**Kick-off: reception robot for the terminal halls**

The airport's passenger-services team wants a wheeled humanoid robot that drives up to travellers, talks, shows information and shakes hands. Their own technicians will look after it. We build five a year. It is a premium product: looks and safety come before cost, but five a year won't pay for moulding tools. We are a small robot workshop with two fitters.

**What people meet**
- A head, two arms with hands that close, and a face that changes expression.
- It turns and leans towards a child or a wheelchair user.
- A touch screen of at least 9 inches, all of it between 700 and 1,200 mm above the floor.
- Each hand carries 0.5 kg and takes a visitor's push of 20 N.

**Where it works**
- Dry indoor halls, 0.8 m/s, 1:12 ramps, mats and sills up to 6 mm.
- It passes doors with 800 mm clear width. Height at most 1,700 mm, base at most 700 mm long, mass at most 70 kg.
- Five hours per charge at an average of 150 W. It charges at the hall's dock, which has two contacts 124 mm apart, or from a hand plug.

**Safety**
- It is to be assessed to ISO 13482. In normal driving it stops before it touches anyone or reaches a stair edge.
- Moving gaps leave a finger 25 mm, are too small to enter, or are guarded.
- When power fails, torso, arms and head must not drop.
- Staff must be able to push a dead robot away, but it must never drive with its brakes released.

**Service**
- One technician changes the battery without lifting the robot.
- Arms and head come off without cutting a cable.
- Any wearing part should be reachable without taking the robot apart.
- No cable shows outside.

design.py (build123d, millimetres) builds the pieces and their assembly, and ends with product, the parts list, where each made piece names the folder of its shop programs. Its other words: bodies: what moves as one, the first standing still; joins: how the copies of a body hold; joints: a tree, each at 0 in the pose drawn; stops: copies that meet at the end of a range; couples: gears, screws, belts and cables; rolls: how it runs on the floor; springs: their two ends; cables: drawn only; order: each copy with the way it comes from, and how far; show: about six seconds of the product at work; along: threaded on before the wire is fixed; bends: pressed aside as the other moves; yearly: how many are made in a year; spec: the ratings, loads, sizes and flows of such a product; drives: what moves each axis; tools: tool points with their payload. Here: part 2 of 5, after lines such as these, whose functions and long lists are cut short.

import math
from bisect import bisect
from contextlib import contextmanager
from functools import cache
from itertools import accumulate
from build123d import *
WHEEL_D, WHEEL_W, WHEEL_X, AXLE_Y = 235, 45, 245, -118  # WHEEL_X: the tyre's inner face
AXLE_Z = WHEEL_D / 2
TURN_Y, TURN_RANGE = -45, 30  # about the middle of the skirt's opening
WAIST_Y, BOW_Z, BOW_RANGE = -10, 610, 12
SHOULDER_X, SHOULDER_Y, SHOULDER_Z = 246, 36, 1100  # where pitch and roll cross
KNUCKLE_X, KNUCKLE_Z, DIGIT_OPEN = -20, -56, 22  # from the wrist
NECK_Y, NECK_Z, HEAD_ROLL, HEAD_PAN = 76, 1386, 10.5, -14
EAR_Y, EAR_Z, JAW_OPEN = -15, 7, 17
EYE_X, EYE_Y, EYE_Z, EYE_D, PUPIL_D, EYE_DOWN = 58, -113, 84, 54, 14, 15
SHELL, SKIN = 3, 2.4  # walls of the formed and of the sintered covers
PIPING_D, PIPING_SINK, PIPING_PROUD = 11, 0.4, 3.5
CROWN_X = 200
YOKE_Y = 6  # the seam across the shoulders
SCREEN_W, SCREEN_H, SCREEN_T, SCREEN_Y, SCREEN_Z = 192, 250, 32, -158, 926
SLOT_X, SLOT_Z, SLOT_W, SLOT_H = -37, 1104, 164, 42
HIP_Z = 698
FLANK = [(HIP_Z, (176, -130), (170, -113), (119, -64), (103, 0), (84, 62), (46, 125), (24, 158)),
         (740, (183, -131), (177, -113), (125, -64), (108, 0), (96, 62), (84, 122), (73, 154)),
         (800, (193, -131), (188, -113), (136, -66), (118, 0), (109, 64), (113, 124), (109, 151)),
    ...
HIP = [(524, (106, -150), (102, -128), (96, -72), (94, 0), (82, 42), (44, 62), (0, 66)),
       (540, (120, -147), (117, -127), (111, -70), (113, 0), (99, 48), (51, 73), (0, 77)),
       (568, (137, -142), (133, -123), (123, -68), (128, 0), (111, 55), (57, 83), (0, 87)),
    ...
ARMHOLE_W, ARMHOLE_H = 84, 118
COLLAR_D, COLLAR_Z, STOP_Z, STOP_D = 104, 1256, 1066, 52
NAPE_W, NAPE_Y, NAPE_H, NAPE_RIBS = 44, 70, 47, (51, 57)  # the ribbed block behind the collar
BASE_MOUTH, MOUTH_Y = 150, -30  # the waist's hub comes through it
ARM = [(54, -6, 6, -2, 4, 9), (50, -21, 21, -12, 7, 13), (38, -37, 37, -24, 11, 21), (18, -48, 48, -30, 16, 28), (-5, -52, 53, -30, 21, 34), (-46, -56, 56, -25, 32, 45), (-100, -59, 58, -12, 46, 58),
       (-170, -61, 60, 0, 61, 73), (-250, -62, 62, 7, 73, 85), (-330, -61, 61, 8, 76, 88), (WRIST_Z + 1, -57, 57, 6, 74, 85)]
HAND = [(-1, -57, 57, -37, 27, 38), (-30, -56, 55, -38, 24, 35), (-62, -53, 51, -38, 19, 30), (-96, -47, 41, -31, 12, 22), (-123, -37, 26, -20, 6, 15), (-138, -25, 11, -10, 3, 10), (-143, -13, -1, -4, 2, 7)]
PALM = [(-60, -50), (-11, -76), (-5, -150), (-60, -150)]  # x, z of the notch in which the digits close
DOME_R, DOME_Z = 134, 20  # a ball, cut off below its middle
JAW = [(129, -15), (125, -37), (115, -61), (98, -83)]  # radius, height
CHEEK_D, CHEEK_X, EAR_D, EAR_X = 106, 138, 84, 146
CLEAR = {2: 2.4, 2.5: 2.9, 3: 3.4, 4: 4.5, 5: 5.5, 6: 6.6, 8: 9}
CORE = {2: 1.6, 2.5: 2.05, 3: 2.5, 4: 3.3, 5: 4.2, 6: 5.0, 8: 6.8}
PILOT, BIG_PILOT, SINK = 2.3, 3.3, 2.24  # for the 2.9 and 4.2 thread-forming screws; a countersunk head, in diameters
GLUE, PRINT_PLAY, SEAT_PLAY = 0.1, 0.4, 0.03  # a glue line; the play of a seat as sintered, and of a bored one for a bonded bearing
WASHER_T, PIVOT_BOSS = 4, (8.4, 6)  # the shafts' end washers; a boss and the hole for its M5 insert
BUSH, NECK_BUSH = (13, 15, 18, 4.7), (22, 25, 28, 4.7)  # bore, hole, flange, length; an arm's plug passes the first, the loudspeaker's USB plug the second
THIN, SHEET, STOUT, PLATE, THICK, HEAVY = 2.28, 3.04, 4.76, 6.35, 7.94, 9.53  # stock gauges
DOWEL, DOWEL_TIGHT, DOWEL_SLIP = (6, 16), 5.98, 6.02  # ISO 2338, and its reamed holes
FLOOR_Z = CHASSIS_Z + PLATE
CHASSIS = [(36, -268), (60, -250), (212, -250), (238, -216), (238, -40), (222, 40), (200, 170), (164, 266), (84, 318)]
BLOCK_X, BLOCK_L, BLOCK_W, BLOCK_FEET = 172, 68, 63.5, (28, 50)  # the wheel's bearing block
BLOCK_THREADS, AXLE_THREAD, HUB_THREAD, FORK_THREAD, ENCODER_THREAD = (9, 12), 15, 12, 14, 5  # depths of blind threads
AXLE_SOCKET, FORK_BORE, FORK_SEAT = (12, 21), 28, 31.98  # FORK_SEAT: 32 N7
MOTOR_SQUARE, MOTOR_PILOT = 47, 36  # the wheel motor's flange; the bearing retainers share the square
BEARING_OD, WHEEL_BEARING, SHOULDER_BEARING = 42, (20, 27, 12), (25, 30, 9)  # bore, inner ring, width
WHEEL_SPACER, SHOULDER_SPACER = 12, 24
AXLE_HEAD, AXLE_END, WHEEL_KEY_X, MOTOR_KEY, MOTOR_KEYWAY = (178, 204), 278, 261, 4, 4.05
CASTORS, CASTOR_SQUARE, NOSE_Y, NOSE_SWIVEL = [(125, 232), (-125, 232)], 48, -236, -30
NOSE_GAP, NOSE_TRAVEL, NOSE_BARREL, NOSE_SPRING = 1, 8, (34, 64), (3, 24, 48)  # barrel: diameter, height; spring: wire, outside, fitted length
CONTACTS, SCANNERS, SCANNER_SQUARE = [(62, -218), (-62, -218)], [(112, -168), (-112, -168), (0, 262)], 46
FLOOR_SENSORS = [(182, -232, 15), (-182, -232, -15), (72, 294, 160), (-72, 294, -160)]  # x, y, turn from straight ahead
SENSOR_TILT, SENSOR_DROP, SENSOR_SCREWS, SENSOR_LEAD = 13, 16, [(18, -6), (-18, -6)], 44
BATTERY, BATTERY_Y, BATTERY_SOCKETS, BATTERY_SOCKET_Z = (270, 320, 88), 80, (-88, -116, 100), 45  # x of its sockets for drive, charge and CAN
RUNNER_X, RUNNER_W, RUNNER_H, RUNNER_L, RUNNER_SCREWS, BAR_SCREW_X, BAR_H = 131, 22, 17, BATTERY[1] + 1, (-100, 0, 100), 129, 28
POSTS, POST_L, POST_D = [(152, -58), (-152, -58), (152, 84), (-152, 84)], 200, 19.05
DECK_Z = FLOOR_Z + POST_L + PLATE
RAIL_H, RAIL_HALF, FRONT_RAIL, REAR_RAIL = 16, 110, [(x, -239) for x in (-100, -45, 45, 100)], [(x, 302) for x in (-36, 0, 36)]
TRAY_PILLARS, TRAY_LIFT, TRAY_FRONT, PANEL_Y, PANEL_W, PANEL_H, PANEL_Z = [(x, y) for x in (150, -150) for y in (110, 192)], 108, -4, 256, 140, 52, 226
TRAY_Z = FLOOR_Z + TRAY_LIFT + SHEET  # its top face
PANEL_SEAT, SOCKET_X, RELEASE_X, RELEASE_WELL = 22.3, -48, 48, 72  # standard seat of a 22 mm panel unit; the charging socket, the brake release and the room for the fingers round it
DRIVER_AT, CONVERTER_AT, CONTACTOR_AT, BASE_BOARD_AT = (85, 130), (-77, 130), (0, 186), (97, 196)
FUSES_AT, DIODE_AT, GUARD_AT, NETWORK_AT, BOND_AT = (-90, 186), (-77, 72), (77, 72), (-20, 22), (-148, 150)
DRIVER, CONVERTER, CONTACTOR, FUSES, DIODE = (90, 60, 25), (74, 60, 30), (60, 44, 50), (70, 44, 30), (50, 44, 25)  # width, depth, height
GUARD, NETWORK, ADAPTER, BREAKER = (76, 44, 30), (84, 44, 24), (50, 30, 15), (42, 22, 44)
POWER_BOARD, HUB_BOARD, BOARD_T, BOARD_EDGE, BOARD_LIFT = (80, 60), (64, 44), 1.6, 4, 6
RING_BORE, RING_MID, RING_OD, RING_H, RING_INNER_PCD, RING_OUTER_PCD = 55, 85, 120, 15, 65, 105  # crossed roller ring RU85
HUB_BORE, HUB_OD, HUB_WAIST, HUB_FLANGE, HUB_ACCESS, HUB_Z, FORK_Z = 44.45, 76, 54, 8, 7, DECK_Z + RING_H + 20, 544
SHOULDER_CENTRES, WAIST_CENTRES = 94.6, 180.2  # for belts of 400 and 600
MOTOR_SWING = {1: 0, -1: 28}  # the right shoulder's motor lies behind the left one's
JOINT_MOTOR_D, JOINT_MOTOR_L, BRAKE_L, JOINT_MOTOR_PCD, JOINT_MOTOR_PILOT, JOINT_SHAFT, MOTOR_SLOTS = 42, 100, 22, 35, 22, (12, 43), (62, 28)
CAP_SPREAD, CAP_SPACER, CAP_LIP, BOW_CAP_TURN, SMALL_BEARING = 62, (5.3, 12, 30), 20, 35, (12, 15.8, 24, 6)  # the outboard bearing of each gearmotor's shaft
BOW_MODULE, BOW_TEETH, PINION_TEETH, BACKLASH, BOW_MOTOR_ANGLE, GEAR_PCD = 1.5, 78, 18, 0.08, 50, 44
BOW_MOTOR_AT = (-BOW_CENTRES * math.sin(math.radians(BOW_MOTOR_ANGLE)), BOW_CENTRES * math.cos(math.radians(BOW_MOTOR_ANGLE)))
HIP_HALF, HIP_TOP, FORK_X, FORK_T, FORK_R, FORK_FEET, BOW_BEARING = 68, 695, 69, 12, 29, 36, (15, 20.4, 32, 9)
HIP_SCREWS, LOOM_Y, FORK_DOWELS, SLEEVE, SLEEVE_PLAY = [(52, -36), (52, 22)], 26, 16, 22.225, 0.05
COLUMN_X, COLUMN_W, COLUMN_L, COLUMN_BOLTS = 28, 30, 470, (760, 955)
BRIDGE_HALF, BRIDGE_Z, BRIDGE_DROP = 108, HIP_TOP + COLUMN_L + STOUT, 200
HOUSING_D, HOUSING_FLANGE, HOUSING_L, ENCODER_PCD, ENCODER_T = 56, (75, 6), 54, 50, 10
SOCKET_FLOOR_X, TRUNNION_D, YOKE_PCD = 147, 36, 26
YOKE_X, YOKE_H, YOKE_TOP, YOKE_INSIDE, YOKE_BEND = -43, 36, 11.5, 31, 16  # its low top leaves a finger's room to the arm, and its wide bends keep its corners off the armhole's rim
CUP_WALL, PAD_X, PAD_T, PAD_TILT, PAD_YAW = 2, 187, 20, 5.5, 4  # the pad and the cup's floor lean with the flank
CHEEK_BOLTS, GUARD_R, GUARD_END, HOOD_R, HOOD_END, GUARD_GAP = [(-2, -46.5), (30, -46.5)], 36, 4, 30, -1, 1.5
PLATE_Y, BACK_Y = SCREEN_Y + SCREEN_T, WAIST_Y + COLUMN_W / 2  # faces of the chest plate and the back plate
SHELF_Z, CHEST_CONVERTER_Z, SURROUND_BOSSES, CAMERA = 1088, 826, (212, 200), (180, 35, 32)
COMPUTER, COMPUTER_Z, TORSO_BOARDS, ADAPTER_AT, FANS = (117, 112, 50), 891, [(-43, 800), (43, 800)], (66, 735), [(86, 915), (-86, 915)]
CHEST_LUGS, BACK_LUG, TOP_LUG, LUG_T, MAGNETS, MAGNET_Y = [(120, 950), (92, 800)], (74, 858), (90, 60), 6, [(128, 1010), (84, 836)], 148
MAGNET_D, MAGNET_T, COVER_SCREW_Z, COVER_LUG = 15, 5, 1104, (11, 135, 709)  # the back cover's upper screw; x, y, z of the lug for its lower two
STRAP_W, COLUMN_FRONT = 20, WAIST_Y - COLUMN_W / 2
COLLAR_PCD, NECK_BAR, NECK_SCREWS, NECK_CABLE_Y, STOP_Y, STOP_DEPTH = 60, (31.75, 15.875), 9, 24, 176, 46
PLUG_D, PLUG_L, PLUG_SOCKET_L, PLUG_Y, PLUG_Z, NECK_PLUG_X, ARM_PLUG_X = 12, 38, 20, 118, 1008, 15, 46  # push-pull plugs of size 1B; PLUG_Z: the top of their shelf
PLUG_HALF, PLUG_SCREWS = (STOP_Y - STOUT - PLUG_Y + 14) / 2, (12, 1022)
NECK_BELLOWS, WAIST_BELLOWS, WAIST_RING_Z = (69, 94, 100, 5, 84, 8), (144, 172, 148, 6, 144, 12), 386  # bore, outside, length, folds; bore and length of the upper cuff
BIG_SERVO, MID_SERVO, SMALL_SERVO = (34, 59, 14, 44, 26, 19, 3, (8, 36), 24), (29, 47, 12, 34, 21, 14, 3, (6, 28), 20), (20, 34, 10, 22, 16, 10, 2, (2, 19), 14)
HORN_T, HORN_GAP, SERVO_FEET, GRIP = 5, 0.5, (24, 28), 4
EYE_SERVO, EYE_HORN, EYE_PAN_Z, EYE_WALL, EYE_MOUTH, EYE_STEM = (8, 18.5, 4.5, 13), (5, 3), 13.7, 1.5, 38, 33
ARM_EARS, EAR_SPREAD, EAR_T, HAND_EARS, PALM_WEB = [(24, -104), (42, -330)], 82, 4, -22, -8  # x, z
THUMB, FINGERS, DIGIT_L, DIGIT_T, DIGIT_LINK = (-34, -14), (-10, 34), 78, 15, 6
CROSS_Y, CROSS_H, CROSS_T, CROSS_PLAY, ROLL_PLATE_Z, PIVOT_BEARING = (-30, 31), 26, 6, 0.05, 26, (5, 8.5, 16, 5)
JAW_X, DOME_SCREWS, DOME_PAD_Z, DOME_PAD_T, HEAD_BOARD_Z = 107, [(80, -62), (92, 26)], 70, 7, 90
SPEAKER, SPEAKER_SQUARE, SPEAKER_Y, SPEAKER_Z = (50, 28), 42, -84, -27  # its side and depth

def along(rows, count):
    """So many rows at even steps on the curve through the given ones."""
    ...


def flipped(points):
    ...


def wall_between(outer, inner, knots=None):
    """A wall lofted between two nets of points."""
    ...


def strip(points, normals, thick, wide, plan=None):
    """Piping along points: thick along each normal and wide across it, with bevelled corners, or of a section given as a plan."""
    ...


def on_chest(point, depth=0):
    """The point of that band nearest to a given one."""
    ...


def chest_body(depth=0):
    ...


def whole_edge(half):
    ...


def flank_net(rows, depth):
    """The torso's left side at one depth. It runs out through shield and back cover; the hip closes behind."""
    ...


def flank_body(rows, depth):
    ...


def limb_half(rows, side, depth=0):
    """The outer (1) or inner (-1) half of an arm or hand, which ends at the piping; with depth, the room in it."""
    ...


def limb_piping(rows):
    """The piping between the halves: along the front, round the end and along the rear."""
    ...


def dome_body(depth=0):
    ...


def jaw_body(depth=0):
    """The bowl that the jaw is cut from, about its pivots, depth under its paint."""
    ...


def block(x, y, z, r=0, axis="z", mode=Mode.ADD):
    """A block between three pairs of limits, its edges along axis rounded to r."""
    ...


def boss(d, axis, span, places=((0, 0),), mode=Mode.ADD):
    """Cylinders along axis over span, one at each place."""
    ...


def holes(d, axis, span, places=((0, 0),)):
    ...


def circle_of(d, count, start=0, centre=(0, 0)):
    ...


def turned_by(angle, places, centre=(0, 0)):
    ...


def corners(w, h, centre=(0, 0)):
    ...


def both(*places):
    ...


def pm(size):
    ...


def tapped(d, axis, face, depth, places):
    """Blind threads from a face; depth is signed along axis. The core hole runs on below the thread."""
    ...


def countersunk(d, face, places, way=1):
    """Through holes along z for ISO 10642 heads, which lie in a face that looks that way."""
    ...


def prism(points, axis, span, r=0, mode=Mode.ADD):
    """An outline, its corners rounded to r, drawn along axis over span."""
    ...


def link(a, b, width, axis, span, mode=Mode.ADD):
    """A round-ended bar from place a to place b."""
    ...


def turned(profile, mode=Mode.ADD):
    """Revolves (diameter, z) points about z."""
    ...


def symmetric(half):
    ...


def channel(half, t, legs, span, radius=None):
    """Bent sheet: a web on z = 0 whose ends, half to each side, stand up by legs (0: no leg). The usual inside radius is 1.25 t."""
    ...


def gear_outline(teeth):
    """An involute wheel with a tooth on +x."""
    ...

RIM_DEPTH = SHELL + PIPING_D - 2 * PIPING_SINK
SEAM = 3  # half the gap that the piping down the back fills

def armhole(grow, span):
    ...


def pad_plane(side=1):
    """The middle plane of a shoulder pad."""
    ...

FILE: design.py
@cache
def make_shoulder_cup():
    with BuildPart() as room:
        armhole(-CUP_WALL, (150, 230))
        split(bisect_by=pad_plane().offset(-PAD_T / 2))
    with BuildPart() as part:
        armhole(-PRINT_PLAY / 2, (150, 230))
        split(bisect_by=pad_plane().offset(-PAD_T / 2 - CUP_WALL))
        add(flank_body(FLANK, 0.3), mode=Mode.INTERSECT)
        add(room.part, mode=Mode.SUBTRACT)
        holes(TRUNNION_D + 6, "x", (150, 230), [(SHOULDER_Y, SHOULDER_Z)])
    return part.part


def make_shoulder_pad():
    """Closed-cell foam that fills the cup to its rim: no finger gets behind the turning yoke, and one that lies against it finds a soft face."""
    with BuildPart() as part:
        with BuildSketch():
            SlotOverall(ARMHOLE_H - 2 * CUP_WALL - 2, ARMHOLE_W - 2 * CUP_WALL - 2, rotation=90)
            Circle(TRUNNION_D / 2 + 2.5, mode=Mode.SUBTRACT)
        extrude(amount=PAD_T)
    return part.part


@cache
def make_hip_shell():
    """Its floor shuts the hip from below, and is half of the ring that turns round the bellows' upper cuff and bends it."""
    floor, cuff = HIP[0][0] + 1, WAIST_BELLOWS[4] + 4 + PRINT_PLAY
    with BuildPart() as lug:
        block(pm(400), pm(400), (floor, floor + SKIN))
        boss(cuff + 2 * SKIN, "z", (floor, floor + 8), [(0, MOUTH_Y)])
        holes(cuff, "z", (floor, floor + 8), [(0, MOUTH_Y)])
        block((-200, SEAM), pm(400), (floor, floor + 8), mode=Mode.SUBTRACT)
        block((HIP_SCREWS[0][0] - 7, 200), (HIP_SCREWS[0][1] - 8, HIP_SCREWS[1][1] + 8), (HIP_TOP, HIP_Z - 0.3))
        block((HIP_HALF + 3, 200), (HIP_SCREWS[0][1] - 8, HIP_SCREWS[1][1] + 8), (HIP_TOP - 4, HIP_TOP))
        holes(CLEAR[4], "z", (HIP_TOP, HIP_Z), HIP_SCREWS)
        add(flank_body(HIP, SKIN / 2), mode=Mode.INTERSECT)
    with BuildPart() as part:
        add(wall_between(flank_net(HIP, 0), flank_net(HIP, SKIN)))
        block((SEAM, 230), (-250, 250), (floor, HIP_Z - 0.3), mode=Mode.INTERSECT)
        add(lug.part)
        add(chest_body(RIM_DEPTH), mode=Mode.INTERSECT)
    return part.part


def make_chest_piping(edge):
    """Under the rim of the shield or the back cover, with a bead over its cut edge."""
    line, way = along(whole_edge(edge), 61), math.copysign(1, edge[0][1])
    points = [on_chest(p) for p in line]
    normals = [(q - on_chest(p, 5)).normalized() for p, q in zip(line, points)]
    points[0], points[-1] = (p + (q - p).normalized() * 1.2 for p, q in (points[:2], points[:-3:-1]))
    under, back, proud = PIPING_SINK - SHELL, -RIM_DEPTH - PIPING_SINK, PIPING_PROUD
    plan = [(0, 0.3), (0, proud - 1.5), (-2, proud), (back + 2, proud), (back, proud - 2), (back, -5), (back + 1.5, -6.5), (under, -6.5), (under, 1.3)]
    return strip(points, normals, 0, 0, [(out, -way * across) for out, across in plan])


def make_yoke_piping():
    """Across the shoulders, between shield and back cover."""
    line = [(x, YOKE_Y, 1241 - 42 * (x / CROWN_X) ** 2) for x in range(-161, 162, 23)]
    return strip([Vector(x, YOKE_Y, on_chest((x, y, z), 0.3).Z) for x, y, z in line], [Vector(0, 0, 1)] * len(line), 4.5, PIPING_D)


def make_spine_piping():
    """Down the middle of the back, from the collar to the stop button."""
    line = along([(0, 133, 1200), (0, 162, 1158), (0, 174, 1134), (0, 183, 1111)], 7)
    return strip([on_chest(p, PIPING_SINK - 3) for p in line], [(on_chest(p) - on_chest(p, 5)).normalized() for p in line], 6, 2 * PIPING_D)


def make_hip_piping():
    """Between the hip shells."""
    line = [Vector(0, y - 0.5, z) for y, z in along([(points[-1][1], z) for z, *points in HIP], 14)]
    line[0], line[-1] = line[0] + Vector(0, 3, 4), line[-1] + Vector(0, 2, -4)
    return strip(line, [Vector(0, 1, 0)] * len(line), 7, 2 * (SEAM + PIPING_SINK))


def make_hip_hem():
    """Round the hip shells' lower edge."""
    z, *rim = HIP[0]
    line = [Vector(x, y, z - 1.5 + PIPING_SINK) for x, y in along(rim[1:] + flipped(rim[-2:0:-1]), 41)]
    return strip(line, [Vector(0, 0, 1)] * len(line), 5, 8)


def make_rucksack_piping():
    with BuildPart() as part:
        block(pm(2 * (SEAM + PIPING_SINK)), (76, 154), (HIP_Z - 2, HIP_Z + 4), 1.4, "y")
    return part.part


def make_collar():
    """On the bridge; its flat tongue fills the slot by which the back cover slides on."""
    bore, top = NECK_BELLOWS[0], COLLAR_Z - BRIDGE_Z
    with BuildPart() as part:
        turned([(0, 0), (COLLAR_D - 20, 0), (COLLAR_D, 12), (COLLAR_D, top - 16), (COLLAR_D + 3, top - 13), (COLLAR_D + 1, top), (bore + 0.4, top), (bore + 0.4, top + 5), (bore - 1, top + 7), (0, top + 7)])
        fillet(part.edges().filter_by(GeomType.CIRCLE).filter_by_position(Axis.Z, top - 1, top + 1).sort_by(SortBy.RADIUS)[-1], 7)
        block(pm(COLLAR_D), (YOKE_Y + PIPING_D / 2 + 0.5 - NECK_Y, -20), (top - 23, top - 19))
        prism([(40, top - NAPE_H), (NAPE_Y, top - NAPE_H), (NAPE_Y, top - 13), (NAPE_Y - 9, top - 3), (40, top - 3)], "x", pm(NAPE_W), 3)
        for y in NAPE_RIBS:
            block(pm(NAPE_W + 3), (y - 1.5, y + 1.5), (top - NAPE_H - 1.5, top - 1.5), 3, "y")
        block(pm(NAPE_W - 6), (40, NAPE_Y - 3), (top - NAPE_H + 3, top - 14), mode=Mode.SUBTRACT)
        turned([(0, 8), (COLLAR_D - 20, 8), (COLLAR_D - 6, 16), (COLLAR_D - 6, top - 5), (bore - 4, top - 3), (bore - 4, top + 7), (0, top + 7)], Mode.SUBTRACT)
        block(pm(NECK_BAR[0] + 2), pm(NECK_BAR[1] + 2), (0, 8), mode=Mode.SUBTRACT)
        holes(NECK_BUSH[0] + 1, "z", (0, 8), [(0, NECK_CABLE_Y)])
        holes(5, "z", (0, 8), circle_of(COLLAR_PCD, 4, 45))  # neck flange: four M4 inserts
    return part.part


# ---------------------------------------------------------------- arm and hand covers
def limb_shell(rows, side, ears, filled):
    """Half a left arm or hand, with bosses that reach the frame's ears; the inner half takes the screws' heads, and stays solid in filled, for the walls of a recess."""
    places = [(way * EAR_SPREAD / 2, z) for x, z in ears for way in (1, -1)]
    faces = [x + side * EAR_T / 2 for x, z in ears for way in (1, -1)]
    with BuildPart() as bosses:
        for place, face in zip(places, faces):
            boss(10, "x", (face, side * 120), [place])
        add(limb_half(tuple(rows), side, SKIN / 2), mode=Mode.INTERSECT)
        if side > 0:
            for place, face in zip(places, faces):
                near = min(bosses.solids(), key=lambda s: math.dist((s.center().Y, s.center().Z), place))
                boss(9.6, "x", (face, near.bounding_box().min.X + 1.5), [place])
    with BuildPart() as room:
        add(limb_half(tuple(rows), side, SKIN))
        if side < 0:
            add(filled, mode=Mode.SUBTRACT)
    with BuildPart() as part:
        add(limb_half(tuple(rows), side))
        add(room.part, mode=Mode.SUBTRACT)
        add(bosses.part)
        for place, face in zip(places, faces):
            if side > 0:
                holes(PILOT, "x", (face, face + 13), [place])
            else:
                holes(3.2, "x", (face, face - GRIP), [place])
                holes(6.5, "x", (face - GRIP, -120), [place])
    return part.part


@cache
def make_arm_shell(side):
    """The yoke swings in the inner half's slot, whose lower edge runs over the yoke's guard. Above the yoke the slot is a closed recess, whose back wall runs over the hood.."""
    width, back = 2 * (YOKE_HALF + GUARD_GAP), -3
    with BuildPart() as walls:
        block((-60, back + SKIN), pm(width + 2 * SKIN), (YOKE_H / 2, 70))
    with BuildPart() as slot:
        boss(2 * (GUARD_R + GUARD_GAP), "y", pm(width))
        block((-60, -8), pm(width), (-50, 0), mode=Mode.INTERSECT)
        block((-60, back), pm(width), (0, 70))
        block((back, 0), pm(width), (0, HOOD_R + GUARD_GAP))
    with BuildPart() as part:
        add(limb_shell(ARM, side, ARM_EARS, walls.part))
        if side < 0:
            add(slot.part, mode=Mode.SUBTRACT)
    return part.part


@cache
def make_hand_shell(side):
    with BuildPart() as walls:
        prism([(x + SKIN, z + SKIN) for x, z in PALM], "y", pm(140))
    with BuildPart() as part:
        add(limb_shell(HAND, side, [(PALM_WEB, HAND_EARS)], walls.part))
        if side < 0:
            prism(PALM, "y", pm(140), mode=Mode.SUBTRACT)
            block((-60, PALM_WEB - EAR_T / 2), (THUMB[0] - 1.5, FINGERS[1] + 1.5), (KNUCKLE_Z + 4, KNUCKLE_Z - 26), 3, "x", Mode.SUBTRACT)
    return part.part


@cache
def make_limb_piping(rows):
    return limb_piping(list(rows))


def make_digit(span, grooves):
    """Thumb or finger group, hanging from its servo's horn."""
    way = math.copysign(1, sum(span))
    horn = way * (SMALL_SERVO[3] + HORN_GAP + HORN_T + 0.1)
    with BuildPart() as part:
        with BuildSketch(Plane.XZ.offset(-span[1])):
            Polygon((-DIGIT_T / 2 - 1, -16), (-DIGIT_T / 2 + 1, -DIGIT_L), (DIGIT_T / 2 - 1, -DIGIT_L), (DIGIT_T / 2 + 1, -16), align=None)
        extrude(amount=span[1] - span[0])
        fillet(part.edges().group_by(Axis.Z)[0] + part.edges().group_by(Axis.Z)[1], 4.5)
        for k in range(1, grooves + 1):
            y = span[0] + (span[1] - span[0]) * k / (grooves + 1)
            block(pm(30), (y - 0.6, y + 0.6), (-34, -DIGIT_L), mode=Mode.SUBTRACT)
        link((0, 0), (0, -18), SMALL_SERVO[4] - 1, "y", (horn, horn + way * DIGIT_LINK))
        holes(CLEAR[2], "y", (horn, horn + way * DIGIT_LINK), circle_of(SMALL_SERVO[5], 4, 45))
    return part.part


# ---------------------------------------------------------------- head covers
EYES = [(EYE_X, EYE_Z), (-EYE_X, EYE_Z)]
SOCKET_FLOOR, EYE_DISH, EYE_PLAY = EYE_Y + EYE_STEM, 33, 0.8


def round_the_eyes(r, mode=Mode.ADD):
    add([Solid.make_sphere(r, Plane((x, EYE_Y, z), (x, 0, z), (0, 1, 0))) for x, z in EYES], mode=mode)


def make_dome():
    """Each eyeball stands in a dish, on a thin cup that hides its open back."""
    with BuildPart() as bosses:
        boss(10, "z", (DOME_PAD_Z, 140), both(*DOME_SCREWS))
        add(dome_body(SKIN / 2), mode=Mode.INTERSECT)
    with BuildPart() as room:
        add(dome_body(SKIN))
        round_the_eyes(EYE_DISH + SKIN, Mode.SUBTRACT)
    with BuildPart() as cups:
        round_the_eyes(EYE_D / 2 + EYE_PLAY + EYE_WALL)
        block(pm(300), (EYE_Y + 10, 0), pm(300), mode=Mode.INTERSECT)
        boss(EYE_MOUTH + 2 * SKIN, "y", (EYE_Y + 15, SOCKET_FLOOR + GRIP), EYES)
    with BuildPart() as part:
        add(dome_body())
        add(room.part, mode=Mode.SUBTRACT)
        round_the_eyes(EYE_DISH, Mode.SUBTRACT)
        add([cups.part, bosses.part])
        round_the_eyes(EYE_D / 2 + EYE_PLAY, Mode.SUBTRACT)
        holes(EYE_MOUTH, "y", (EYE_Y, SOCKET_FLOOR), EYES)
        holes(3.2, "y", (SOCKET_FLOOR, SOCKET_FLOOR + GRIP), EYES)
        for x, z in EYES:
            block([x + v for v in pm(8 + PRINT_PLAY)], (SOCKET_FLOOR, SOCKET_FLOOR + 1.5), [z + v for v in pm(8 + PRINT_PLAY)], mode=Mode.SUBTRACT)  # clocks the stem
            holes(7, "y", (SOCKET_FLOOR, SOCKET_FLOOR + GRIP), [(x - math.copysign(9, x), z - 4)])
        for way in (1, -1):
            link((EAR_Y, EAR_Z), (EAR_Y, -20), CHEEK_D + 3, "x", (way * (JAW_X - 1), way * 150), Mode.SUBTRACT)
        holes(PILOT, "z", (DOME_PAD_Z, DOME_PAD_Z + 12), both(*DOME_SCREWS))
    return part.part


EAR_CLIP, EAR_FINGER, EAR_SEAT = 30, 14, CHEEK_X - 1
EAR_FLAT, EAR_STEP, EAR_SCREWS = -29, 3, [(-35, 7), (-35, -7)]  # the step at its front, and the two screws in it


def make_jaw():
    """Drawn shut, about its pivots. The two cheeks are the rings round the ears."""
    chin = JAW[-1][1] - EAR_Z
    with BuildPart() as cheek:
        turned([(0, JAW_X), (CHEEK_D, JAW_X), (CHEEK_D, CHEEK_X - 8), (CHEEK_D - 4, CHEEK_X - 3), (CHEEK_D - 13, CHEEK_X), (EAR_D + 1, CHEEK_X), (EAR_D + 1, EAR_SEAT), (0, EAR_SEAT)])
    with BuildPart() as hollow:
        turned([(26, JAW_X - 1), (CHEEK_D - 2 * SKIN, JAW_X - 1), (CHEEK_D - 2 * SKIN, CHEEK_X - 9), (CHEEK_D - 14, EAR_SEAT - 3), (26, EAR_SEAT - 3)])
    sides = [Rot(0, way * 90, 0) for way in (1, -1)]
    with BuildPart() as part:
        add(jaw_body())
        add(jaw_body(SKIN).split(Plane.XY.offset(chin + SKIN)), mode=Mode.SUBTRACT)
        holes(2 * JAW[-1][0] - 24, "z", (chin - 1, chin + 10), [(0, -EAR_Y)])
        prism([(0, 0), (0, -30), (56, -42), (58, -62), (20, chin - 1), (200, chin - 1), (200, 0)], "x", pm(300), mode=Mode.SUBTRACT)
        add([side * cheek.part for side in sides])
        add([side * hollow.part for side in sides], mode=Mode.SUBTRACT)
        for way in (1, -1):
            boss(7, "x", (way * (EAR_SEAT - 8), way * EAR_SEAT), EAR_SCREWS)
            holes(PILOT, "x", (way * (EAR_SEAT - 8), way * EAR_SEAT), EAR_SCREWS)
        holes(21, "x", (JAW_X + GRIP, CHEEK_X))
        holes(CLEAR[3], "x", (JAW_X, JAW_X + GRIP), circle_of(MID_SERVO[5], 4, 45))
        holes(21, "x", (-JAW_X - 10, -CHEEK_X))
        holes(PIVOT_BEARING[2] + SEAT_PLAY, "x", (-JAW_X, -JAW_X - 10))
        for x in (EAR_SEAT, -EAR_SEAT):
            for z in (EAR_CLIP, -EAR_CLIP):
                block((x - 4, x + 4), pm(EAR_FINGER + 1), (z, z - math.copysign(3.5, z)), mode=Mode.SUBTRACT)
    return part.part


def make_ear():
    """A disc with ripples, on two snap fingers; -x is its front."""
    top = EAR_X - EAR_SEAT
    with BuildPart() as part:
        boss(EAR_D, "z", (0, top))
        fillet(part.edges().sort_by(Axis.Z)[-1], 6)
        with BuildSketch(Plane.XZ):
            with Locations(*[(r, top + 1.6) for r in (14, 20, 26)]):
                Circle(2.2)
        revolve(axis=Axis.Z, mode=Mode.SUBTRACT)
        turned([(0, 0), (EAR_D - 10, 0), (EAR_D - 16, top - 3), (0, top - 3)], Mode.SUBTRACT)
        add(Solid.make_cylinder(EAR_D / 2 - 4, top - 3).split(Plane.YZ.offset(EAR_FLAT + SKIN), Keep.BOTTOM))
        prism([(-EAR_D, EAR_STEP), (EAR_FLAT - 2, EAR_STEP), (EAR_FLAT, top), (-EAR_D, top)], "y", pm(EAR_D), mode=Mode.SUBTRACT)
        holes(3.2, "z", (0, EAR_STEP), EAR_SCREWS)
        for way in (1, -1):
            prism([(way * (EAR_CLIP + y), z) for y, z in ((-1.7, top - 4), (-2.5, top - 3), (0.6, top - 3), (-0.2, top - 4), (-0.2, -3.1), (0.6, -3.3), (0.6, -4), (-0.8, -7), (-1.7, -7))], "x", pm(EAR_FINGER))
    return part.part


def make_mouth_liner():
    """Bonded under the dome's rim. The loudspeaker is screwed to its baffle, and speaks through the slots."""
    side = SPEAKER[0]
    with BuildPart() as baffle:
        block(pm(side + 4), (-120, SPEAKER_Y), (-55, 0))
        turned([(0, -55), (203, -55), (226, -28), (234, -2), (234, 0), (0, 0)], Mode.INTERSECT)
        holes(side - 6, "y", (-120, SPEAKER_Y), [(0, SPEAKER_Z)])
    with BuildPart() as part:
        with BuildSketch(Plane.XZ):
            with BuildLine():
                ThreePointArc((102, -56), (114, -28), (118, -2))
                Polyline((118, -2), (DOME_R - 2, -2), (DOME_R - 2, 0), (116, 0), (116, -2))
                ThreePointArc((116, -2), (112, -27.5), (101, -54))
                Polyline((101, -54), (0, -54), (0, -56), (102, -56))
            make_face()
        revolve(axis=Axis.Z)
        block(pm(2 * JAW_X - 4), (-140, -40), (-60, 10), mode=Mode.INTERSECT)
        add(baffle.part)
        for z, half in ((-18, 9), (-12, 15), (-6, 18), (0, 19), (6, 18), (12, 15)):
            link((-half, SPEAKER_Z - z), (half, SPEAKER_Z - z), 3, "y", (-125, SPEAKER_Y), Mode.SUBTRACT)
        holes(PILOT, "y", (SPEAKER_Y, SPEAKER_Y - 9), corners(SPEAKER_SQUARE, SPEAKER_SQUARE, (0, SPEAKER_Z)))
        holes(8, "z", (-60, -40), both(DOME_SCREWS[0]))  # for the driver of the dome's front screws
    return part.part


def make_eyeball():
    r = EYE_D / 2
    seat = EYE_PAN_Z + EYE_SERVO[3] / 2 + EYE_HORN[1]
    with BuildPart() as room:
        Sphere(r - EYE_WALL)
        boss(8, "z", (seat, r), mode=Mode.SUBTRACT)
        boss(PUPIL_D + 3, "y", (-r, 4.2 - r), mode=Mode.SUBTRACT)
    with BuildPart() as part:
        Sphere(r)
        add(room.part, mode=Mode.SUBTRACT)
        holes(EYE_MOUTH, "y", (0, r))
        holes(PUPIL_D + PRINT_PLAY, "y", (-r, 2.7 - r))
        holes(CLEAR[2], "z", (seat, r))
        holes(4.2, "z", (seat + 1.6, r))
    return part.part


def make_pupil():
    with BuildPart() as part:
        Sphere(EYE_D / 2)
        boss(PUPIL_D, "y", (-EYE_D / 2, 2.7 - EYE_D / 2), mode=Mode.INTERSECT)
    return part.part


# ---------------------------------------------------------------- chassis
def unit_holes(size, at):
    """The four screws of a flanged electrical unit."""
    return corners(size[0] - 10, size[1] - 10, at)


def board_holes(size, at=(0, 0)):
    return corners(size[0] - 2 * BOARD_EDGE, size[1] - 2 * BOARD_EDGE, at)


BLOCK_HOLES = [p for way in (1, -1) for p in corners(*BLOCK_FEET, (way * (BLOCK_X + BLOCK_L / 2), AXLE_Y))]
UNITS = {"Wheel driver": (DRIVER, DRIVER_AT), "Converter": (CONVERTER, CONVERTER_AT), "Contactor": (CONTACTOR, CONTACTOR_AT), "Fuse block": (FUSES, FUSES_AT), "Charge diode": (DIODE, DIODE_AT),
         "Safety controller": (GUARD, GUARD_AT), "Ethernet hub": (NETWORK, NETWORK_AT)}
BREAKER_SCREWS, RUNNER_HOLES = both((BREAKER[0] / 2 + 7, 0)), both(*((RUNNER_X, BATTERY_Y + y) for y in RUNNER_SCREWS))
SCANNER_SCREWS = [p for at in SCANNERS for p in corners(SCANNER_SQUARE, SCANNER_SQUARE, at)]
SENSOR_SEAT = Location((0, 0, -SENSOR_DROP), (SENSOR_TILT - 90, 0, 0))  # in its holder; z runs back along the sensor

def make_chassis_plate():
    with BuildPart() as part:
        prism(symmetric(CHASSIS), "z", (0, PLATE), 12)
        holes(CLEAR[6], "z", (0, PLATE), BLOCK_HOLES)
        holes(CLEAR[8], "z", (0, PLATE), POSTS + CONTACTS)
        holes(CLEAR[5], "z", (0, PLATE), TRAY_PILLARS)
        holes(CLEAR[4], "z", (0, PLATE), FRONT_RAIL + REAR_RAIL + RUNNER_HOLES)
        holes(6, "z", (0, PLATE), [p for at in CASTORS + [(0, NOSE_Y)] for p in corners(CASTOR_SQUARE, CASTOR_SQUARE, at)])
        holes(NOSE_BARREL[0] + 0.5, "z", (0, PLATE), [(0, NOSE_Y)])
        holes(3, "z", (0, PLATE), SCANNER_SCREWS)
        holes(22, "z", (0, PLATE), SCANNERS)
        for *at, turn in FLOOR_SENSORS:
            holes(4, "z", (0, PLATE), turned_by(turn, SENSOR_SCREWS, at))
            holes(16, "z", (0, PLATE), turned_by(turn, [(0, SENSOR_LEAD)], at))
    return part.part


def make_sensor_holder():
    """Under the chassis; the sensor looks toward -y and down."""
    with BuildPart() as wall:
        block(pm(24), (-30, 11), (0, GRIP), 5)
        holes(12 + PRINT_PLAY, "z", (0, GRIP))
    with BuildPart() as part:
        add(SENSOR_SEAT * wall.part)
        split(bisect_by=Plane.XY, keep=Keep.BOTTOM)
        link(*SENSOR_SCREWS, 12, "z", (-3, 0))
        holes(CLEAR[4], "z", (-3, 0), SENSOR_SCREWS)
    return part.part


def make_bearing_block():
    """z runs along the axle from the motor's face; y is up."""
    foot, seat = FLOOR_Z - AXLE_Z, 2 * WHEEL_BEARING[2] + WHEEL_SPACER
    with BuildPart() as part:
        block(pm(BLOCK_W), (foot, foot + BLOCK_W), (0, BLOCK_L))
        turned([(0, 0), (MOTOR_PILOT + 0.8, 0), (MOTOR_PILOT, 0.4), (MOTOR_PILOT, BLOCK_L - seat), (BEARING_OD, BLOCK_L - seat), (BEARING_OD, BLOCK_L - 0.4), (BEARING_OD + 0.8, BLOCK_L), (0, BLOCK_L)], Mode.SUBTRACT)
        tapped(4, "z", 0, BLOCK_THREADS[0], corners(MOTOR_SQUARE, MOTOR_SQUARE))
        tapped(4, "z", BLOCK_L, -BLOCK_THREADS[0], corners(MOTOR_SQUARE, MOTOR_SQUARE))
        tapped(6, "y", foot, BLOCK_THREADS[1], corners(*BLOCK_FEET[::-1], (0, BLOCK_L / 2)))
    return part.part


def make_bearing_retainer():
    with BuildPart() as part:
        block(pm(MOTOR_SQUARE + 10.5), pm(MOTOR_SQUARE + 10.5), (0, THIN), 5)
        holes(MOTOR_PILOT, "z", (0, THIN))
        holes(CLEAR[4], "z", (0, THIN), corners(MOTOR_SQUARE, MOTOR_SQUARE))
    return part.part


def spacer_profile(bore, outside, length):
    """(diameter, z) along the outside and along the bore, both from z = 0 up."""
    return [(outside - 0.6, 0), (outside, 0.3), (outside, length - 0.3), (outside - 0.6, length)], [(bore, 0), (bore, length)]


def lathe_body(outside, bore=()):
    turned(outside + (bore[::-1] if bore else [(0, outside[-1][1]), (0, outside[0][1])]))


SPACERS = {"Wheel inner spacer": (20.2, 25, WHEEL_SPACER), "Wheel outer spacer": (36, 41.8, WHEEL_SPACER), "Shoulder inner spacer": (25.2, 29.5, SHOULDER_SPACER),
           "Shoulder outer spacer": (36, 41.8, SHOULDER_SPACER)}


def make_spacer(name):
    with BuildPart() as part:
        lathe_body(*spacer_profile(*SPACERS[name]))
    return part.part


AXLE = [(29, AXLE_HEAD[0]), (30, AXLE_HEAD[0] + 0.5), (30, AXLE_HEAD[1] - 3), (26, AXLE_HEAD[1] - 1), (26, AXLE_HEAD[1]), (20, AXLE_HEAD[1]), (20, AXLE_END - 1), (18.8, AXLE_END)]
WHEEL_KEY, SHOULDER_KEY, TRUNNION_KEY = (6, 6, 25, 3.5), (8, 7, 18, 4), (6, 6, 20, 3.5)  # DIN 6885: width, height, length, depth in the shaft


def keyseat(key, d, z, mode=Mode.SUBTRACT):
    width, height, length, depth = key
    link((0, z - (length - width) / 2), (0, z + (length - width) / 2), width, "y", (d / 2 - depth, d / 2 - depth + height), mode)


def make_wheel_axle():
    start, (d, depth) = AXLE_HEAD[0], AXLE_SOCKET
    with BuildPart() as part:
        lathe_body(AXLE)
        turned([(0, start), (d + 0.8, start), (d, start + 0.4), (d, start + depth), (0, start + depth)], Mode.SUBTRACT)
        link((0, start - 5), (0, start + depth - MOTOR_KEY / 2), MOTOR_KEYWAY, "y", (d / 2 - 1, 16), Mode.SUBTRACT)  # for the motor's key
        keyseat(WHEEL_KEY, WHEEL_BEARING[0], WHEEL_KEY_X)
        tapped(8, "z", AXLE_END, -AXLE_THREAD, [(0, 0)])
    return part.part


def make_battery_runner():
    """The battery slides in on two of these, from behind; the lip is on +x."""
    with BuildPart() as part:
        block(pm(RUNNER_W), pm(RUNNER_L), (0, RUNNER_H))
        lip, half = BATTERY[0] / 2 + 0.5 - RUNNER_X, RUNNER_L / 2
        prism([(RUNNER_W / 2, -half), (RUNNER_W / 2, half), (lip + 3, half), (lip, half - 12), (lip, 12 - half), (lip + 3, -half)], "z", (RUNNER_H, BAR_H + 8))
        holes(BIG_PILOT, "z", (0, RUNNER_H), [(0, y) for y in RUNNER_SCREWS])
        for way in (1, -1):
            holes(PIVOT_BOSS[1], "y", (way * half, way * (half - 9)), [(BAR_SCREW_X - RUNNER_X, RUNNER_H / 2)])
    return part.part


def make_battery_bar():
    """Across each end of the runners; y is up from its screws."""
    with BuildPart() as part:
        block(pm(2 * RUNNER_X + RUNNER_W - 4), (-7, BAR_H - 7), (0, PLATE), 5)
        holes(CLEAR[5], "z", (0, PLATE), both((BAR_SCREW_X, 0)))
    return part.part


TRAY_HALF = (PANEL_Y - TRAY_FRONT) / 2


def make_electrics_tray():
    """Over the battery; x runs to the rear, where its edge is folded up as the switch panel."""
    lying = lambda places: [(y - TRAY_FRONT - TRAY_HALF, -x) for x, y in places]
    top, face, level = (0, SHEET), (TRAY_HALF - SHEET, TRAY_HALF), PANEL_Z - TRAY_Z + SHEET
    with BuildPart() as part:
        channel(TRAY_HALF, SHEET, (0, PANEL_H), pm(330))
        prism(lying(symmetric([(138, TRAY_FRONT), (138, 99), (159, 99), (159, 204), (138, 232), (PANEL_W / 2, 238), (PANEL_W / 2, PANEL_Y + 1)])), "z", (-1, PANEL_H + 1), mode=Mode.INTERSECT)
        holes(CLEAR[5], "z", top, lying(TRAY_PILLARS))
        holes(JOINT_MOTOR_D + 10, "z", top, lying([(0, TURN_MOTOR_Y)]))
        holes(3, "z", top, lying(board_holes(POWER_BOARD, BASE_BOARD_AT) + [p for size, at in UNITS.values() for p in unit_holes(size, at)]))
        holes(4, "z", top, lying([BOND_AT]))
        holes(PANEL_SEAT, "x", face, [(-SOCKET_X, level), (-RELEASE_X, level)])
        holes(3, "x", face, [(x, level) for x, y in BREAKER_SCREWS])
        block(face, pm(BREAKER[0] - 8), [level + v for v in pm(BREAKER[1] - 4)], 3, "x", Mode.SUBTRACT)
    return part.part


STANDOFF_L = COLUMN_FRONT - STOUT - PLATE_Y - SHEET
PILLARS = {"Pedestal post": (POST_D, POST_L, 8, 18), "Chest standoff": (12.7, STANDOFF_L, 5, 14), "Tray pillar": (12.7, TRAY_LIFT, 5, 14), "Stop pillar": (12.7, STOP_Y - 2 * STOUT - BACK_Y, 5, 14),
           "Bow shaft": (15, 2 * (FORK_X + BOW_BEARING[3]) - 1, 8, 16)}  # diameter, length, thread, its depth


def make_pillar(name):
    d, length, thread, depth = PILLARS[name]
    with BuildPart() as part:
        lathe_body([(d - 1, 0), (d, 0.5), (d, length - 0.5), (d - 1, length)])
        tapped(thread, "z", 0, depth, [(0, 0)])
        tapped(thread, "z", length, -depth, [(0, 0)])
    return part.part


# ---------------------------------------------------------------- waist
TURN_MOTOR_Y, RING_DOWELS = TURN_Y + WAIST_CENTRES, circle_of(RING_OD + DOWEL[0] + 0.04, 3, 90, (0, TURN_Y))  # the dowels centre the roller ring
CAP_SCREWS = both((CAP_SPREAD / 2, 0))


def make_deck_plate():
    with BuildPart() as part:
        prism(symmetric([(56, -114), (168, -76), (168, 100), (46, 166)]), "z", (0, PLATE), 12)
        holes(RING_MID + 2, "z", (0, PLATE), [(0, TURN_Y)])
        holes(CLEAR[8], "z", (0, PLATE), POSTS)
        holes(5, "z", (0, PLATE), circle_of(RING_OUTER_PCD, 8, 22.5, (0, TURN_Y)))
        holes(DOWEL_TIGHT, "z", (0, PLATE), RING_DOWELS)
        link((0, TURN_MOTOR_Y - 3), (0, TURN_MOTOR_Y + 1), JOINT_MOTOR_D + 1, "z", (0, PLATE), Mode.SUBTRACT)
        holes(4, "z", (0, PLATE), corners(*MOTOR_SLOTS, (0, TURN_MOTOR_Y)))
        for x in (-102, 102):
            block((x - 26, x + 26), (-40, 66), (0, PLATE), 14, mode=Mode.SUBTRACT)
    return part.part


def make_motor_plate():
    """Its slots tension the belt."""
    with BuildPart() as part:
        block(pm(MOTOR_SLOTS[0] + 14), pm(MOTOR_SLOTS[1] + 20), (0, PLATE), 5)
        holes(JOINT_MOTOR_PILOT + 0.2, "z", (0, PLATE))
        holes(CLEAR[4], "z", (0, PLATE), circle_of(JOINT_MOTOR_PCD, 4, 45))
        holes(5, "z", (0, PLATE), CAP_SCREWS)
        for x, y in corners(*MOTOR_SLOTS):
            link((x, y - 2.5), (x, y + 2.5), CLEAR[4], "z", (0, PLATE), Mode.SUBTRACT)
    return part.part


def cap_blank():
    with BuildPart() as part:
        boss(SMALL_BEARING[2] + 10, "z", (0, HEAVY))
        link(*CAP_SCREWS, 15, "z", (0, HEAVY))
        holes(CAP_LIP, "z", (0, HEAVY))
    return part.part


def make_bearing_cap():
    """On two spacers over a pulley or the pinion, it carries the free end of the motor's shaft."""
    seat, depth = SMALL_BEARING[2] + SEAT_PLAY, SMALL_BEARING[3]
    with BuildPart() as part:
        add(cap_blank())
        turned([(0, 0), (seat + 0.8, 0), (seat, 0.4), (seat, depth), (0, depth)], Mode.SUBTRACT)
        countersunk(5, HEAVY, CAP_SCREWS)
    return part.part


HUB_L = FORK_Z - HUB_Z
HUB_SPIGOT = DECK_Z + RING_H / 3 - HUB_Z  # through the pulley, into the roller ring
WAIST_HUB = ([(RING_BORE - 1, HUB_SPIGOT), (RING_BORE - 0.04, HUB_SPIGOT + 0.5), (RING_BORE - 0.04, 0), (HUB_OD - 1, 0), (HUB_OD, 0.5), (HUB_OD, HUB_FLANGE), (HUB_WAIST, HUB_FLANGE), (HUB_WAIST, HUB_L - 18),
              (HUB_OD, HUB_L - 18), (HUB_OD, HUB_L - 0.5), (HUB_OD - 1, HUB_L), (RING_BORE - 0.2, HUB_L), (RING_BORE - 0.2, HUB_L + 4.5), (RING_BORE - 1.2, HUB_L + 5)], [(HUB_BORE, HUB_SPIGOT), (HUB_BORE, HUB_L + 5)])
RING_SCREWS, HUB_SCREWS = circle_of(RING_INNER_PCD, 8), circle_of(RING_INNER_PCD, 8, 22.5)


def make_waist_hub():
    with BuildPart() as part:
        lathe_body(*WAIST_HUB)
        holes(CLEAR[5], "z", (0, HUB_FLANGE), RING_SCREWS)
        holes(HUB_ACCESS, "z", (HUB_L / 2, HUB_L), RING_SCREWS)  # for their driver
        tapped(5, "z", HUB_L, -HUB_THREAD, HUB_SCREWS)
    return part.part


FORK_Y = WAIST_Y - TURN_Y
FORK_HOLES, FORK_PINS = (corners(2 * FORK_X + FORK_T, spread, (0, FORK_Y)) for spread in (FORK_FEET, FORK_DOWELS))


def make_fork_base():
    with BuildPart() as part:
        prism(symmetric([(28, -44), (FORK_X + FORK_T + 3, FORK_Y - FORK_R), (FORK_X + FORK_T + 3, FORK_Y + FORK_R)]), "z", (0, THICK), 5)
        holes(RING_BORE, "z", (0, THICK))
        holes(CLEAR[5], "z", (0, THICK), HUB_SCREWS)
        holes(CLEAR[6], "z", (0, THICK), FORK_HOLES)
        holes(DOWEL_TIGHT, "z", (0, THICK), FORK_PINS)
    return part.part


FORK_H, FORK_PIN_DEPTH, GEAR_PINS = BOW_Z - FORK_Z - THICK, 11, circle_of(GEAR_PCD, 2)


def make_fork_cheek():
    """About the bow axis; z runs outward from its inner face, y is up."""
    with BuildPart() as part:
        with BuildSketch():
            Circle(FORK_R)
            with Locations((0, -FORK_H / 2)):
                Rectangle(2 * FORK_R, FORK_H)
        extrude(amount=FORK_T)
        turned([(0, 0), (FORK_SEAT + 0.8, 0), (FORK_SEAT, 0.4), (FORK_SEAT, BOW_BEARING[3]), (FORK_BORE, BOW_BEARING[3]), (FORK_BORE, FORK_T), (0, FORK_T)], Mode.SUBTRACT)
        holes(5, "z", (0, FORK_T), circle_of(GEAR_PCD, 4, 45))
        holes(DOWEL_TIGHT, "z", (0, FORK_T), GEAR_PINS)
        holes(DOWEL_SLIP, "y", (-FORK_H, FORK_PIN_DEPTH - FORK_H), both((FORK_DOWELS / 2, FORK_T / 2)))
        tapped(6, "y", -FORK_H, FORK_THREAD, both((FORK_FEET / 2, FORK_T / 2)))
    return part.part


GEAR_TURN = 90 + BOW_MOTOR_ANGLE  # where the pinion stands, seen from the left


def gear_blank():
    """A sector about +x, out to the tips of its teeth."""
    tip = BOW_MODULE * (BOW_TEETH / 2 + 1)
    with BuildSketch() as blank:
        Polygon((0, -FORK_R + 4), (tip + 6, -22), (tip + 6, 38), (0, FORK_R - 4), align=None)
        Circle(tip, mode=Mode.INTERSECT)
        Circle(FORK_R)
        Circle(14, mode=Mode.SUBTRACT)
        with Locations(*circle_of(GEAR_PCD, 4, 45 - GEAR_TURN)):
            Circle(CLEAR[5] / 2, mode=Mode.SUBTRACT)
        with Locations(*turned_by(-GEAR_TURN, GEAR_PINS)):
            Circle(DOWEL_SLIP / 2, mode=Mode.SUBTRACT)
    return blank.sketch


def make_bow_gear():
    with BuildPart() as part:
        extrude(gear_blank(), amount=THICK)
        extrude(gear_outline(BOW_TEETH), amount=THICK, mode=Mode.INTERSECT)
    return part.part


PINION_W, PINION_L, PINION_HUB, PINION_SCREW_Z, KEYWAY_TOP = 10, 19, 22, 4.5, JOINT_SHAFT[0] / 2 + 1.8


def make_bow_pinion():
    with BuildPart() as part:
        extrude(gear_outline(PINION_TEETH).moved(Location((0, 0, PINION_L - PINION_W))), amount=PINION_W, dir=(0, 0, 1))
        boss(PINION_HUB, "z", (0, PINION_L - PINION_W))
        holes(JOINT_SHAFT[0], "z", (0, PINION_L))
        block((0, KEYWAY_TOP), pm(MOTOR_KEYWAY), (0, PINION_L), mode=Mode.SUBTRACT)
        holes(4, "y", (0, PINION_HUB), [(0, PINION_SCREW_Z)])
    return part.part


BRACKET_AXIS = (0, HIP_TOP - BOW_Z)
BRACKET_MOTOR = (-BOW_MOTOR_AT[0], BRACKET_AXIS[1] - BOW_MOTOR_AT[1])
SLEEVE_SEAT, MOTOR_SEAT = SLEEVE + 0.025, JOINT_MOTOR_PILOT + 0.02  # reamed in one jig, which sets the gears' centres


def make_hip_bracket():
    """z runs down from the web's top face, y forward."""
    axis = BRACKET_AXIS[1]
    with BuildPart() as part:
        channel(HIP_HALF, STOUT, (axis + 24, axis + 24), (-52, 92))
        prism([(-52, -9), (38, -9), (38, 12.5), (84, 12.5), (90, 64), (18, axis + 22), (-18, axis + 22), (-52, 30)], "x", pm(200), mode=Mode.INTERSECT)
        holes(SLEEVE_SEAT, "x", pm(200), [BRACKET_AXIS])
        holes(MOTOR_SEAT, "x", (0, 100), [BRACKET_MOTOR])
        holes(CLEAR[4], "x", (0, 100), circle_of(JOINT_MOTOR_PCD, 4, 45, BRACKET_MOTOR))
        holes(5, "x", (0, 100), turned_by(BOW_CAP_TURN, CAP_SCREWS, BRACKET_MOTOR))
        holes(JOINT_MOTOR_D + 1, "x", (0, -100), [BRACKET_MOTOR])
        holes(CLEAR[8], "z", (0, STOUT), both((COLUMN_X, 0)))
        holes(4, "z", (0, STOUT), [(x, WAIST_Y - y) for x, y in both(*HIP_SCREWS)])
        link((-13, WAIST_Y - LOOM_Y), (13, WAIST_Y - LOOM_Y), 20, "z", (0, STOUT), Mode.SUBTRACT)
    return part.part


SLEEVE_L, SLEEVE_BORE, SLEEVE_CHAMFER = 2 * (FORK_X - SLEEVE_PLAY), BOW_BEARING[0] + 0.03, 1.2


def make_bow_sleeve():
    """Bonded through both legs of the hip bracket. Its turned length, not the fold, fills the fork, and its ends bear on the inner rings."""
    end = SLEEVE - 2 * SLEEVE_CHAMFER
    with BuildPart() as part:
        lathe_body([(end, 0), (SLEEVE, SLEEVE_CHAMFER), (SLEEVE, SLEEVE_L - SLEEVE_CHAMFER), (end, SLEEVE_L)], [(SLEEVE_BORE, 0), (SLEEVE_BORE, SLEEVE_L)])
    return part.part


# ---------------------------------------------------------------- torso frame
def column_section():
    """30 x 30 slotted profile."""
    h = COLUMN_W / 2
    side = [(h - 1, -h), (h, 1 - h), (h, -4), (h - 2.2, -4), (h - 2.2, -8.2), (h - 5, -8.2), (h - 9, -4.2), (h - 9, 4.2), (h - 5, 8.2), (h - 2.2, 8.2), (h - 2.2, 4), (h, 4)]
    return [(x * c - y * s, x * s + y * c) for c, s in ((1, 0), (0, 1), (-1, 0), (0, -1)) for x, y in side]


COLUMN_THREAD = 20


def make_column():
    with BuildPart() as part:
        prism(column_section(), "z", (0, COLUMN_L))
        holes(CORE[8], "z", (0, COLUMN_L))
        holes(8, "z", (0, COLUMN_THREAD))
        holes(8, "z", (COLUMN_L - COLUMN_THREAD, COLUMN_L))
        holes(CLEAR[5], "y", pm(COLUMN_W), [(0, z - HIP_TOP) for z in (*COLUMN_BOLTS, STOP_Z)])
    return part.part


def make_column_strap():
    """Across both columns, under pillars or screws' heads: it bridges the slots, and bears on the profile's corners."""
    with BuildPart() as part:
        block(pm(2 * COLUMN_X + COLUMN_W), pm(STRAP_W), (0, STOUT), 2)
        holes(CLEAR[5], "z", (0, STOUT), both((COLUMN_X, 0)))
    return part.part


ANGLE_HALF, ANGLE_W, ANGLE_SCREWS = 22, 142, [(-2, y) for y in (-52, 0, 52)]
BRIDGE_SCREWS = both(*((BRIDGE_HALF - ANGLE_HALF + x, SHOULDER_Y + y) for x, y in ANGLE_SCREWS))


def make_bridge_plate():
    with BuildPart() as part:
        block(pm(2 * BRIDGE_HALF - 12), [SHOULDER_Y + v for v in pm(ANGLE_W + 6)], (0, STOUT), 8)
        block(pm(60), (NECK_Y, NECK_Y + NECK_CABLE_Y + 22), (0, STOUT), 8)
        holes(CLEAR[8], "z", (0, STOUT), both((COLUMN_X, WAIST_Y)))
        holes(CLEAR[5], "z", (0, STOUT), both((NECK_SCREWS, NECK_Y)))
        holes(CLEAR[4], "z", (0, STOUT), circle_of(COLLAR_PCD, 4, 45, (0, NECK_Y)) + BRIDGE_SCREWS)
        holes(NECK_BUSH[1], "z", (0, STOUT), [(0, NECK_Y + NECK_CABLE_Y)])
        holes(4, "z", (0, STOUT), both(TOP_LUG))
    return part.part


def make_shoulder_angle(side):
    """Under the bridge plate; z runs down from its flange."""
    axis, swing, front = (0, BRIDGE_Z - STOUT - SHOULDER_Z), MOTOR_SWING[side], [(ANGLE_W / 2, -9), (ANGLE_W / 2, 76), (42, BRIDGE_DROP - 9)]
    at_motor = lambda places: turned_by(-swing, [(x, y + SHOULDER_CENTRES) for x, y in places], axis)
    with BuildPart() as part:
        channel(ANGLE_HALF, STOUT, (0, BRIDGE_DROP), pm(ANGLE_W + 50))
        prism(front[:2] + [(92, 130), (92, 152), (24, BRIDGE_DROP - 9), (-ANGLE_W / 2, 100), (-ANGLE_W / 2, -9)] if swing else symmetric(front), "x", pm(60), mode=Mode.INTERSECT)
        holes(HOUSING_D + 0.2, "x", pm(60), [axis])
        holes(4, "x", pm(60), corners(MOTOR_SQUARE, MOTOR_SQUARE, axis) + at_motor(corners(*MOTOR_SLOTS)))
        link(*at_motor([(0, -3), (0, 1)]), JOINT_MOTOR_D + 1, "x", pm(60), Mode.SUBTRACT)
        holes(4, "z", (0, STOUT), ANGLE_SCREWS)
    return part.part


CHEST_HALF, CAMERA_Y, CAMERA_SCREWS = (SHELF_Z - COLUMN_BOLTS[0] + 16) / 2, PLATE_Y - 2, both((40, 26))


def make_chest_plate():
    """z runs back from the screen, x up and y across; the camera stands on the bent shelf."""
    half = CHEST_HALF
    level_at = lambda x, z: (z - SHELF_Z + half, x)
    with BuildPart() as part:
        channel(half, SHEET, (0, 40), pm(280))
        prism([level_at(x, z) for x, z in symmetric([(60, COLUMN_BOLTS[0] - 14), (106, 780), (134, 930), (134, 970), (116, 1040), (116, SHELF_Z + 5)])], "z", (-1, 41), mode=Mode.INTERSECT)
        holes(CLEAR[5], "z", (0, SHEET), [level_at(x, z) for z in COLUMN_BOLTS for x in (COLUMN_X, -COLUMN_X)])
        holes(CLEAR[4], "z", (0, SHEET), [level_at(*p) for p in corners(75, 75, (0, SCREEN_Z))])  # VESA 75
        holes(CLEAR[3], "z", (0, SHEET), [level_at(*p) for p in corners(*SURROUND_BOSSES, (0, SCREEN_Z))])
        holes(3, "z", (0, SHEET), [level_at(*p) for p in both(*CHEST_LUGS) + unit_holes(CONVERTER, (0, CHEST_CONVERTER_Z))])
        holes(34, "z", (0, SHEET), [level_at(0, 1010)])
        holes(CLEAR[4], "x", (half - SHEET, half), [(SLOT_X + x, CAMERA_Y - PLATE_Y + y) for x, y in CAMERA_SCREWS])
    return part.part


def make_back_plate():
    """Seen from behind; z runs back from the columns."""
    with BuildPart() as part:
        prism(symmetric([(16, COLUMN_BOLTS[0] - 14), (30, ADAPTER_AT[1] - 18), (92, ADAPTER_AT[1] - 18), (92, ADAPTER_AT[1] + 18), (85, ADAPTER_AT[1] + 30), (85, 870), (112, 886), (112, 942), (60, COLUMN_BOLTS[1] + 14)]), "z", (0, SHEET), 6)
        holes(CLEAR[5], "z", (0, SHEET), [(x, z) for z in COLUMN_BOLTS for x in (COLUMN_X, -COLUMN_X)])
        holes(CLEAR[4], "z", (0, SHEET), corners(100, 100, (0, COMPUTER_Z)))  # VESA 100
        holes(3, "z", (0, SHEET), both(BACK_LUG))
        holes(3, "z", (0, SHEET), [p for at in TORSO_BOARDS for p in board_holes(POWER_BOARD, at)] + unit_holes(ADAPTER, ADAPTER_AT) + [p for at in FANS for p in corners(32, 32, at)])
        holes(35, "z", (0, SHEET), FANS)
    return part.part


def make_stop_plate():
    """About the stop button, on two pillars from the columns; z runs back, y up."""
    with BuildPart() as part:
        prism(symmetric([(19, PLUG_SCREWS[1] - STOP_Z - 8), (COLUMN_X + 10, -9), (COLUMN_X + 10, 9), (8, COVER_SCREW_Z - STOP_Z + 7)]), "z", (0, STOUT), 5)
        holes(PANEL_SEAT, "z", (0, STOUT))
        holes(4, "z", (0, STOUT), [(x, z - STOP_Z) for x, z in ((0, COVER_SCREW_Z), *both(PLUG_SCREWS))])
        countersunk(5, STOUT, both((COLUMN_X, 0)))
    return part.part


PLUGS = both((NECK_PLUG_X, PLUG_Y), (ARM_PLUG_X, PLUG_Y))


def make_plug_bracket():
    """Under the stop button, where arms, neck and head unplug once the back cover is off; x runs to the rear."""
    level, middle = PLUG_SCREWS[1] - PLUG_Z + THIN, STOP_Y - STOUT - PLUG_HALF
    with BuildPart() as part:
        channel(PLUG_HALF, THIN, (0, level + 7), pm(200))
        prism([(x, y) for y, x in symmetric([(ARM_PLUG_X + 13, -PLUG_HALF), (ARM_PLUG_X + 13, -6), (20, PLUG_HALF - 14), (20, PLUG_HALF + 9)])], "z", (0, 40), 4, Mode.INTERSECT)
        holes(PLUG_D + 0.2, "z", (0, THIN), [(y - middle, x) for x, y in PLUGS])
        holes(CLEAR[4], "x", (PLUG_HALF - THIN, PLUG_HALF), both((PLUG_SCREWS[0], level)))
    return part.part


def make_board(size):
    with BuildPart() as part:
        block(pm(size[0]), pm(size[1]), (0, BOARD_T))
        holes(3.2, "z", (0, BOARD_T), board_holes(size))
    return part.part


# ---------------------------------------------------------------- shoulder; z is the distance from the robot's middle
HOUSING_FACE = BRIDGE_HALF + HOUSING_FLANGE[1]
HOUSING_END = HOUSING_FACE - HOUSING_L
BEARING_END = HOUSING_FACE - 2 * SHOULDER_BEARING[2] - SHOULDER_SPACER
